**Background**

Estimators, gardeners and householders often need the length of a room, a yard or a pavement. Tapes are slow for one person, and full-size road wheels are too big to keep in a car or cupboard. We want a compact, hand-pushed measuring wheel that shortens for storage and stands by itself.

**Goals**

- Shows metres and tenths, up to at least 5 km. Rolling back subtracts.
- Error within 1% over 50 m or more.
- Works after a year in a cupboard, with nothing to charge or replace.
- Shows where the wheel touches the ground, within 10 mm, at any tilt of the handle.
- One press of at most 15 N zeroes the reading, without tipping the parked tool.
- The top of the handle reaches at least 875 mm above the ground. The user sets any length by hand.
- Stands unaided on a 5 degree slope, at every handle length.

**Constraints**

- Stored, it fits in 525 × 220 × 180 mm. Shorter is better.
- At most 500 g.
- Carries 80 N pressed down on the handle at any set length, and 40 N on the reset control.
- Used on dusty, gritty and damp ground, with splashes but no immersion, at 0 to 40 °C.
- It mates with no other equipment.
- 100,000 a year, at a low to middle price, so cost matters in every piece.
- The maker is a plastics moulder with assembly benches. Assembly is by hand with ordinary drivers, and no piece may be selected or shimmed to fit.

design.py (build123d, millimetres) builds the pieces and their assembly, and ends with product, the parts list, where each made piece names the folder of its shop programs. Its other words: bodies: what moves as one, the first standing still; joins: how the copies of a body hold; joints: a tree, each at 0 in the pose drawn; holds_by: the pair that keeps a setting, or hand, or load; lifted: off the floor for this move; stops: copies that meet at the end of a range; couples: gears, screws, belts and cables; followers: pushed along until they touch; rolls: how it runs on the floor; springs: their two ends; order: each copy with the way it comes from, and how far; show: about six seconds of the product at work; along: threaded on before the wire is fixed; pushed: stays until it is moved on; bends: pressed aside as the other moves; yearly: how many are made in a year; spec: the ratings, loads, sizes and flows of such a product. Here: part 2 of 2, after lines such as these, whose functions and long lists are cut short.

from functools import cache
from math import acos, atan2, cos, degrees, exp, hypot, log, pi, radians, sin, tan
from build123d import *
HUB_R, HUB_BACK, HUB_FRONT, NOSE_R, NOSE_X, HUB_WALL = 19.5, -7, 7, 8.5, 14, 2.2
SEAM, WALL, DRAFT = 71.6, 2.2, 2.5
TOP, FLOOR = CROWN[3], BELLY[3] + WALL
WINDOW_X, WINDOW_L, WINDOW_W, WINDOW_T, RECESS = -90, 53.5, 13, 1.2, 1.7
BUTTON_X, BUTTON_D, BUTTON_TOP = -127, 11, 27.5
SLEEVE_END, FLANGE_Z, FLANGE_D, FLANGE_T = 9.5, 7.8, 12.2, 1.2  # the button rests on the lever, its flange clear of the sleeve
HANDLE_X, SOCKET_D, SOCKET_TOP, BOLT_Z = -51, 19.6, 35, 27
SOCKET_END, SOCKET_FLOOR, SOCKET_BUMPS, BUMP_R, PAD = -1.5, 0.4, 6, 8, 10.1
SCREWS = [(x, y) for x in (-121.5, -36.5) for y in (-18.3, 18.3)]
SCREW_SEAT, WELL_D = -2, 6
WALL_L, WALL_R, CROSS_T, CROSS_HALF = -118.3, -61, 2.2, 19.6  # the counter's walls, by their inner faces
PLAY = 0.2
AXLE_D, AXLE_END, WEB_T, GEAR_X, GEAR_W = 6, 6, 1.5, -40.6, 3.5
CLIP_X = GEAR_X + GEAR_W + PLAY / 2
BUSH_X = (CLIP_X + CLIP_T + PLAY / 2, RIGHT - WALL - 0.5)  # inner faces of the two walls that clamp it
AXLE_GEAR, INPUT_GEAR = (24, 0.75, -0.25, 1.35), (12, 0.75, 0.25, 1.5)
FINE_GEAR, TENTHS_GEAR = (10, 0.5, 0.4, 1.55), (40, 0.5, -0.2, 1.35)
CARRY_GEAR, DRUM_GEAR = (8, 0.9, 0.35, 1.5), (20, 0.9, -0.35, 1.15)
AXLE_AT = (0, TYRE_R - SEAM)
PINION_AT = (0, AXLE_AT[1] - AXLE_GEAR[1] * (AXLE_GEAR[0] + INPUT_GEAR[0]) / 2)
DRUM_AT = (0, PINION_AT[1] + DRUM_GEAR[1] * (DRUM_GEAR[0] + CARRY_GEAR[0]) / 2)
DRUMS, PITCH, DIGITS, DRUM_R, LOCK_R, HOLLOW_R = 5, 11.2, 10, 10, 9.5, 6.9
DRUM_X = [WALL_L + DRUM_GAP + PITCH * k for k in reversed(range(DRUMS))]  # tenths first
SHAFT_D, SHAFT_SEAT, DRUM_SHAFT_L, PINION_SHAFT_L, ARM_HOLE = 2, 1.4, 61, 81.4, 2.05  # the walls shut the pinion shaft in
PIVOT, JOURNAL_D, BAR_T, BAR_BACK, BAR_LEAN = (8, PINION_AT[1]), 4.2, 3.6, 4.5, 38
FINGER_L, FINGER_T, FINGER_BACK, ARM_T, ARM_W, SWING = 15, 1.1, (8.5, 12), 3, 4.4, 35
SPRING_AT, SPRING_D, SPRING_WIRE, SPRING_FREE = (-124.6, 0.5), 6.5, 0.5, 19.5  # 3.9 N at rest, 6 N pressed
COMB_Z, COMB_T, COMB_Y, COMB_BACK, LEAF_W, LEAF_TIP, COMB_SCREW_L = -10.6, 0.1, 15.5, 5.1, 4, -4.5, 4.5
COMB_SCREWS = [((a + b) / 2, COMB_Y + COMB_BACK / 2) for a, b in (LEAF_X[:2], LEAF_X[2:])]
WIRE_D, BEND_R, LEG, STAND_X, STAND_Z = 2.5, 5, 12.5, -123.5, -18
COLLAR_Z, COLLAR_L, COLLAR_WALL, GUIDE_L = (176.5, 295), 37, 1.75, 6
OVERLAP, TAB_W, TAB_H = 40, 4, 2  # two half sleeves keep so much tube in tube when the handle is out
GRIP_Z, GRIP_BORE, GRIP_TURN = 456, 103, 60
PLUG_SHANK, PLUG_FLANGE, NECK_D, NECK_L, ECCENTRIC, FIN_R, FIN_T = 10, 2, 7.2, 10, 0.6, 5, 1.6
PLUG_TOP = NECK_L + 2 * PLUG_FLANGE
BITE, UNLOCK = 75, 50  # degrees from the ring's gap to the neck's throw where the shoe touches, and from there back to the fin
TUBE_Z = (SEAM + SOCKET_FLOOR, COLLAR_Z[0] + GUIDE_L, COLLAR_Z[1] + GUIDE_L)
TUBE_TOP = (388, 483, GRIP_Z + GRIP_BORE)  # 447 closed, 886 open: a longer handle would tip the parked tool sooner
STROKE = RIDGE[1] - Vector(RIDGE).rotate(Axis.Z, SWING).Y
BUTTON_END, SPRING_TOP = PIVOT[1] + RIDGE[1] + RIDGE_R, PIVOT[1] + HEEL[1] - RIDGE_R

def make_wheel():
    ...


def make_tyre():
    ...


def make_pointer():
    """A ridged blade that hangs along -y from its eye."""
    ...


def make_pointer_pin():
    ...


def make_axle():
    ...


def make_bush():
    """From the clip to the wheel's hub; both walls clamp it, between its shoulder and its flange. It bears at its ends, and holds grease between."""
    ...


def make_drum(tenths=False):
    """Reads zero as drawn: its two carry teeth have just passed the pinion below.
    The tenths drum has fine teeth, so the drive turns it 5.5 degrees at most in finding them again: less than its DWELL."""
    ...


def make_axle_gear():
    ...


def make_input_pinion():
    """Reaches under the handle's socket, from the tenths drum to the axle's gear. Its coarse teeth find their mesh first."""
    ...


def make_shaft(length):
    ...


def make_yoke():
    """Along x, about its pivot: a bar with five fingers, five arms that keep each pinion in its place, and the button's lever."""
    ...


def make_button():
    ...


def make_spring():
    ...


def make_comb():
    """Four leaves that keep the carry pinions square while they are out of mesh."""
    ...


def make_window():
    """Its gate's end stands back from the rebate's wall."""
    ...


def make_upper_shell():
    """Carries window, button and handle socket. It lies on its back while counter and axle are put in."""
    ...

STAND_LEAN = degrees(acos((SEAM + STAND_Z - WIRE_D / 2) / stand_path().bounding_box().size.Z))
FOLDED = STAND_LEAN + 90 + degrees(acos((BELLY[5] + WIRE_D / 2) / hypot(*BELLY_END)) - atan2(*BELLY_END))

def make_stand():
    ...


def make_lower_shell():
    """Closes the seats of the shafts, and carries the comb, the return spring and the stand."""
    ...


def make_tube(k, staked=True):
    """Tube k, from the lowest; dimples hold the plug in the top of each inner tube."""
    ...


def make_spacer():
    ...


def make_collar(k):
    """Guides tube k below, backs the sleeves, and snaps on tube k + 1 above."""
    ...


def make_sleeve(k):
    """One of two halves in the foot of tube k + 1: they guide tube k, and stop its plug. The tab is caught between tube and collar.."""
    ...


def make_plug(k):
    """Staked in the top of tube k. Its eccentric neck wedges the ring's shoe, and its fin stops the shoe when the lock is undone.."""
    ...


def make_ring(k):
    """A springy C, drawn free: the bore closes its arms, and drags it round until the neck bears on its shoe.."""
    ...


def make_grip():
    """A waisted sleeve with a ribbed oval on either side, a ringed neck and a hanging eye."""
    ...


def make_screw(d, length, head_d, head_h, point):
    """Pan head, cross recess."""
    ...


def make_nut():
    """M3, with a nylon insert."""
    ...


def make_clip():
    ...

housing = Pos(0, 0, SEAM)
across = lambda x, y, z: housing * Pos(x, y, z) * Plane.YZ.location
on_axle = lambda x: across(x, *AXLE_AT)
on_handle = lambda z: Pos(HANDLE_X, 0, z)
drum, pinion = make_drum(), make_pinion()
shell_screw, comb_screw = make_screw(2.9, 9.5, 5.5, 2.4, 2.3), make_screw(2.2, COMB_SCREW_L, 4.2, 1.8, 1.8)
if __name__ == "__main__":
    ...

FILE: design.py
    assembly = Compound(children=[
        housing * make_lower_shell(),  # Lower shell-1
        housing * make_upper_shell(),  # Upper shell-1
        housing * Pos(0, 0, TOP - RECESS) * make_window(),  # Window-1
        *[housing * Pos(x, y, SCREW_SEAT) * Rot(180, 0, 0) * shell_screw for x, y in SCREWS],  # Shell screw
        on_axle(0) * make_wheel(),  # Wheel-1
        on_axle(0) * make_tyre(),  # Tyre-1
        on_axle(NOSE_X + PLAY / 2) * make_pointer(),  # Pointer-1
        on_axle(NOSE_X) * make_pointer_pin(),  # Pointer pin-1
        on_axle(0) * make_axle(),  # Axle-1
        on_axle(0) * make_bush(),  # Bush-1
        on_axle(CLIP_X) * Rot(0, 0, -90) * make_clip(),  # E-clip-1
        on_axle(GEAR_X) * make_axle_gear(),  # Axle gear-1
        across(WALL_L - SHAFT_SEAT, *DRUM_AT) * make_shaft(DRUM_SHAFT_L),  # Drum shaft-1
        across(DRUM_X[0], *DRUM_AT) * make_drum(tenths=True),  # Tenths drum-1
        *[across(x, *DRUM_AT) * drum for x in DRUM_X[1:]],  # Drum
        housing * Pos(0, *PIVOT) * make_yoke(),  # Yoke-1
        across((WALL_L + BUSH_X[0] - PINION_SHAFT_L) / 2, *PINION_AT) * make_shaft(PINION_SHAFT_L),  # Pinion shaft-1
        across(DRUM_X[0], *PINION_AT) * make_input_pinion(),  # Input pinion-1
        *[across(x, *PINION_AT) * pinion for x in DRUM_X[1:]],  # Pinion
        housing * Pos(BUTTON_X, 0, 0) * make_button(),  # Button-1
        housing * Pos(*SPRING_AT, FLOOR) * make_spring(),  # Return spring-1
        housing * Pos(0, 0, COMB_Z - COMB_T) * make_comb(),  # Leaf comb-1
        *[housing * Pos(x, y, COMB_Z) * comb_screw for x, y in COMB_SCREWS],  # Comb screw
        housing * Pos(STAND_X, 0, STAND_Z) * Rot(0, -STAND_LEAN, 0) * make_stand(),  # Stand-1
        on_handle(TUBE_Z[0]) * make_tube(0),  # Lower tube-1
        on_handle(TUBE_Z[1]) * make_tube(1),  # Middle tube-1
        on_handle(TUBE_Z[2]) * make_tube(2),  # Upper tube-1
        on_handle(COLLAR_Z[0]) * make_collar(0),  # Lower collar-1
        on_handle(COLLAR_Z[1]) * make_collar(1),  # Upper collar-1
        on_handle(TUBE_TOP[0]) * make_plug(0),  # Lower plug-1
        on_handle(TUBE_TOP[1]) * make_plug(1),  # Upper plug-1
        on_handle(TUBE_TOP[0] + PLUG_FLANGE + PLAY / 2) * Rot(0, 0, -BITE) * make_ring(0),  # Lower lock ring-1
        on_handle(TUBE_TOP[1] + PLUG_FLANGE + PLAY / 2) * Rot(0, 0, -BITE) * make_ring(1),  # Upper lock ring-1
        *[on_handle(TUBE_Z[1]) * Rot(0, 0, a) * make_sleeve(0) for a in (0, 180)],  # Lower sleeve
        *[on_handle(TUBE_Z[2]) * Rot(0, 0, a) * make_sleeve(1) for a in (0, 180)],  # Upper sleeve
        on_handle(GRIP_Z) * Rot(0, 0, GRIP_TURN) * make_grip(),  # Grip-1
        across(HANDLE_X - PAD, 0, BOLT_Z) * make_spacer(),  # Spacer-1
        across(HANDLE_X + PAD, 0, BOLT_Z) * make_screw(3, 25, 5.6, 2.4, 0.4),  # Handle screw-1
        across(HANDLE_X - PAD, 0, BOLT_Z) * Rot(180, 0, 0) * make_nut(),  # Handle nut-1
    ])


def made(name, material, finish, **more):
    return name, {"folder": name.lower().replace(" ", "_"), "material": material, "finish": finish, **more}

def hinge(name, on, at, **more):
    return {"name": name, "type": "hinge", "on": on, "moves": name, "at": [0, at[0], SEAM + at[1]], "axis": [1, 0, 0], **more}


def couple(follows, drive, sizes, between):
    return {"follows": follows, "drive": drive, "ratio": -sizes[1][0] / sizes[0][0], "between": between}


def telescope(k, name, on, moves, tube):
    """The ring turns with the outer tube, from the neck (locked) back to the fin; the tube slides on the ring with 10 to 18 N."""
    # Tightening goes some 30 degrees past 0, while the plug crosses its play and the wedge builds up: 1 N m then holds 120 N
    at, ring = [HANDLE_X, 0, TUBE_TOP[k]], f"{name.capitalize()} lock ring-1"
    return [{"name": f"{name} twist", "type": "hinge", "on": on, "moves": f"{name} ring", "at": at, "axis": [0, 0, 1], "range": [0, UNLOCK]},
            {"name": f"{name} slide", "type": "slide", "on": f"{name} ring", "moves": moves, "at": at, "axis": [0, 0, 1], "range": SLIDES[k], "holds_by": [ring, tube]}]


def put(*copies, way=(0, 0, 1), travel=40):
    return {"put": list(copies), "from": list(way), "travel": travel}


def copies(name, count):
    return [f"{name}-{k + 1}" for k in range(count)]


CLOSED = (SEAM + SOCKET_TOP - COLLAR_Z[0], TUBE_TOP[1] + PLUG_TOP - TUBE_TOP[2])
SLIDES = [[closed, TUBE_TOP[k] - TUBE_Z[k + 1] - OVERLAP] for k, closed in enumerate(CLOSED)]
OUT, IN, BELOW, BACK = (1, 0, 0), (-1, 0, 0), (0, 0, -1), (0, 1, 0)
ROW = range(1, DRUMS)
DRUM_COPIES = ["Tenths drum-1", *copies("Drum", len(ROW))]
YELLOW, BLACK, WHITE, ACETAL, ALLOY = "#f9a825 plastic", "black plastic", "white plastic", "acetal (POM)", "aluminium 6063-T6"
product = {
    "name": "Measuring wheel",
    "yearly": 100000,
    "pieces": dict([
        made("Lower shell", "ABS", YELLOW), made("Upper shell", "ABS", YELLOW), made("Window", "acrylic", "clear"),
        made("Wheel", "ABS", YELLOW), made("Tyre", "TPE", "black rubber"),
        made("Pointer", "PP", BLACK), made("Pointer pin", "cold-heading steel C10C", "blackened steel"),
        made("Axle", "bolt steel 23MnB4", "zinc steel"), made("Bush", ACETAL, BLACK), made("Axle gear", ACETAL, WHITE),
        made("Drum shaft", "stainless steel 304", "stainless steel"), made("Pinion shaft", "stainless steel 304", "stainless steel"),
        made("Tenths drum", ACETAL, WHITE), made("Drum", ACETAL, WHITE), made("Input pinion", "PA6", WHITE), made("Pinion", "PA6", WHITE),
        made("Yoke", "PA6-GF30", BLACK), made("Button", ACETAL, BLACK),
        made("Return spring", "stainless steel 304", "stainless steel"),
        made("Leaf comb", "stainless spring steel 301", "stainless steel", flexible=True),
        made("Stand", "spring steel", "black paint", flexible=True),
        made("Lower tube", ALLOY, "aluminium", set=True), made("Middle tube", ALLOY, "aluminium", set=True), made("Upper tube", ALLOY, "aluminium"),
        made("Lower collar", "PA6", BLACK), made("Upper collar", "PA6", BLACK),
        made("Lower sleeve", "PA6", BLACK), made("Upper sleeve", "PA6", BLACK),
        made("Lower plug", ACETAL, WHITE), made("Upper plug", ACETAL, WHITE),
        made("Lower lock ring", "PA6-GF30", BLACK, flexible=True), made("Upper lock ring", "PA6-GF30", BLACK, flexible=True),
        made("Grip", "TPE", BLACK), made("Spacer", "stainless steel 304", "stainless steel"),
        ("Shell screw", {"bought": "TAPPING 2.9x9.5"}), ("Comb screw", {"bought": "TAPPING 2.2x4.5"}), ("E-clip", {"bought": "DIN6799 5"}),
        ("Handle screw", {"bought": "ISO7045 M3x25"}), ("Handle nut", {"bought": "ISO10511 M3"}),
    ]),
    "bodies": {
        "frame": ["Lower shell-1"],
        "wheel": ["Wheel-1", "Tyre-1", "Pointer pin-1", "Axle-1", "Axle gear-1", "E-clip-1"],
        "pointer": ["Pointer-1"], "yoke": ["Yoke-1", "Pinion shaft-1"], "button": ["Button-1"], "stand": ["Stand-1"],
        "input": ["Input pinion-1"], "tenths": ["Tenths drum-1"],
        **{f"drum {k}": [f"Drum-{k}"] for k in ROW}, **{f"pinion {k}": [f"Pinion-{k}"] for k in ROW},
        "lower ring": ["Lower lock ring-1"], "middle": ["Middle tube-1", "Lower collar-1", *copies("Lower sleeve", 2), "Upper plug-1"],
        "upper ring": ["Upper lock ring-1"], "top": ["Upper tube-1", "Upper collar-1", *copies("Upper sleeve", 2), "Grip-1"],
    },
    "joins": [
        ["Tyre-1", "Wheel-1", "overmould"], ["Wheel-1", "Axle-1", "press"], ["Pointer pin-1", "Wheel-1", "press"], ["Axle gear-1", "Axle-1", "press"],
        ["Window-1", "Upper shell-1", "glue"], ["Drum shaft-1", "Upper shell-1", "press"], ["Lower tube-1", "Upper shell-1", "press"],
        ["Grip-1", "Upper tube-1", "snap"],  # it is also stretched over the tube, and that carries the twist
        ["Lower tube-1", "Lower plug-1", "stake"], ["Middle tube-1", "Upper plug-1", "stake"],
        ["Lower collar-1", "Middle tube-1", "snap"], ["Upper collar-1", "Upper tube-1", "snap"],
    ],
    "joints": [
        hinge("wheel", "frame", AXLE_AT),
        hinge("pointer", "frame", AXLE_AT, holds_by="hand"),  # it hangs on the wheel's pin, and its weight keeps it plumb
        # The button goes OVERTRAVEL further, straining the yoke, until its flange lands on the lower shell's stop
        {"name": "button", "type": "slide", "on": "frame", "moves": "button", "at": [BUTTON_X, 0, SEAM + TOP], "axis": [0, 0, -1],
         "range": [FLANGE_Z + FLANGE_T - SLEEVE_END, STROKE]},
        hinge("yoke", "frame", PIVOT, range=[0, SWING + 2]),  # the hearts stop its fingers at SWING; the rest is play and strain
        hinge("input", "yoke", PINION_AT), hinge("tenths", "frame", DRUM_AT),
        *[hinge(f"drum {k}", "frame", DRUM_AT) for k in ROW], *[hinge(f"pinion {k}", "yoke", PINION_AT) for k in ROW],
        {"name": "stand", "type": "hinge", "on": "frame", "moves": "stand", "at": [STAND_X, 0, SEAM + STAND_Z], "axis": [0, 1, 0],
         "range": [0, FOLDED], "holds_by": ["Stand-1", "Lower shell-1"], "lifted": True},
        *telescope(0, "lower", "frame", "middle", "Middle tube-1"), *telescope(1, "upper", "middle", "top", "Upper tube-1"),
    ],
    "stops": [
        {"joint": "button", "at": FLANGE_Z + FLANGE_T - SLEEVE_END, "between": ["Button-1", "Upper shell-1"]},
        {"joint": "button", "at": STROKE, "between": ["Yoke-1", "Drum-1"]}, {"joint": "yoke", "at": 0, "between": ["Yoke-1", "Upper shell-1"]},
        *[{"joint": f"{name.lower()} twist", "at": at, "between": [f"{name} lock ring-1", f"{name} plug-1"]} for name in ("Lower", "Upper") for at in (0, UNLOCK)],
        {"joint": "stand", "at": 0, "between": ["Stand-1", "Lower shell-1"]}, {"joint": "stand", "at": FOLDED, "between": ["Stand-1", "Lower shell-1"]},
        {"joint": "lower slide", "at": SLIDES[0][0], "between": ["Lower collar-1", "Upper shell-1"]},
        {"joint": "lower slide", "at": SLIDES[0][1], "between": ["Lower sleeve-1", "Lower plug-1"]},
        {"joint": "upper slide", "at": SLIDES[1][0], "between": ["Grip-1", "Upper plug-1"]},
        {"joint": "upper slide", "at": SLIDES[1][1], "between": ["Upper sleeve-1", "Upper plug-1"]},
    ],

    "couples": [  # while the button is down the pinions are out of mesh, and the fingers turn the drums to zero
        couple("input", "wheel", (INPUT_GEAR, AXLE_GEAR), ["Input pinion-1", "Axle gear-1"]),
        couple("tenths", "input", (TENTHS_GEAR, FINE_GEAR), ["Tenths drum-1", "Input pinion-1"]),
        *[couple(f"drum {k}", f"pinion {k}", (DRUM_GEAR, CARRY_GEAR), [f"Drum-{k}", f"Pinion-{k}"]) for k in ROW],
    ],
    "followers": [
        {"joint": "yoke", "between": ["Yoke-1", "Button-1"], "toward": -1},
        *[{"joint": f"pinion {k}", "between": [f"Pinion-{k}", DRUM_COPIES[k - 1]], "pushed": True} for k in ROW],
    ],
    "bends": [["Stand-1", "Lower shell-1"], *[["Leaf comb-1", f"Pinion-{k}"] for k in ROW]],
    "springs": [{"copy": "Return spring-1", "from": ["frame", [*SPRING_AT, SEAM + FLOOR]], "to": ["yoke", [*SPRING_AT, SEAM + SPRING_TOP]]}],
    "rolls": {"along": [0, 1, 0], "wheels": [["wheel", "Tyre-1"]]},

    "order": [  # the upper shell lies on its back, so all stays in its seats, and the spring is slack until the lower shell closes on it
        put("Upper shell-1"), put("Window-1"), put("Button-1", way=BELOW),
        *[put(c, way=BELOW) for c in DRUM_COPIES], put("Drum shaft-1", way=OUT, travel=110),
        {"group": "handle", "steps": [  # each lock ring is clipped on its greased neck, then squeezed into its tube
            put("Middle tube-1"), put("Upper plug-1"), put("Upper lock ring-1", way=BACK), put("Upper tube-1", travel=240), put("Grip-1", travel=120),
            put(*copies("Upper sleeve", 2), way=BELOW, travel=170), put("Upper collar-1", way=BELOW, travel=160),
            {"group": "lower", "steps": [put("Lower tube-1"), put("Lower plug-1"), put("Lower lock ring-1", way=BACK)]},
            put("@lower", way=BELOW, travel=260), put(*copies("Lower sleeve", 2), way=BELOW, travel=170), put("Lower collar-1", way=BELOW, travel=170)]},
        put("@handle", travel=100), put("Spacer-1", way=OUT, travel=80), put("Handle screw-1", way=OUT, travel=80), put("Handle nut-1", way=IN),
        {"group": "wheel", "steps": [
            put("Wheel-1"), put("Tyre-1", way=OUT),  # the tyre is moulded on the rim, not pushed on
            put("Axle-1", way=IN, travel=70), put("Bush-1", way=IN), put("E-clip-1"), put("Axle gear-1", way=IN),
            put("Pointer-1", way=OUT), put("Pointer pin-1", way=OUT)]},
        put("@wheel", way=BELOW, travel=60),
        {"group": "yoke", "steps": [put("Yoke-1"), put(*copies("Pinion", len(ROW)), way=BELOW), put("Pinion shaft-1", way=OUT, travel=90), put("Input pinion-1", way=OUT)]},
        put("@yoke", way=BELOW), put("Return spring-1", way=BELOW),
        {"group": "base", "steps": [put("Lower shell-1"), put("Leaf comb-1"), put(*copies("Comb screw", 2))]},
        put("@base", way=BELOW), put(*copies("Shell screw", len(SCREWS)), way=BELOW),
        put("Stand-1", way=BELOW),  # its ends are spread, and spring into the lugs from either side
    ],
    "spec": {"size": [157, 160, 579], "grams": 440, "loads": [{"on": "Grip-1", "newtons": 100, "way": BELOW}, {"joint": "button", "newtons": 50}]},
    "show": [
        {"move": {"lower twist": UNLOCK, "upper twist": UNLOCK}, "seconds": 0.3},
        {"move": {"stand": FOLDED, "lower slide": 150, "upper slide": 140}, "seconds": 1.2},
        {"move": {"lower twist": 0, "upper twist": 0, "button": STROKE}, "seconds": 0.5}, {"move": {"button": 0}, "seconds": 0.4},
        {"move": {"roll": 1050}, "seconds": 4, "steady": True},
    ],
}
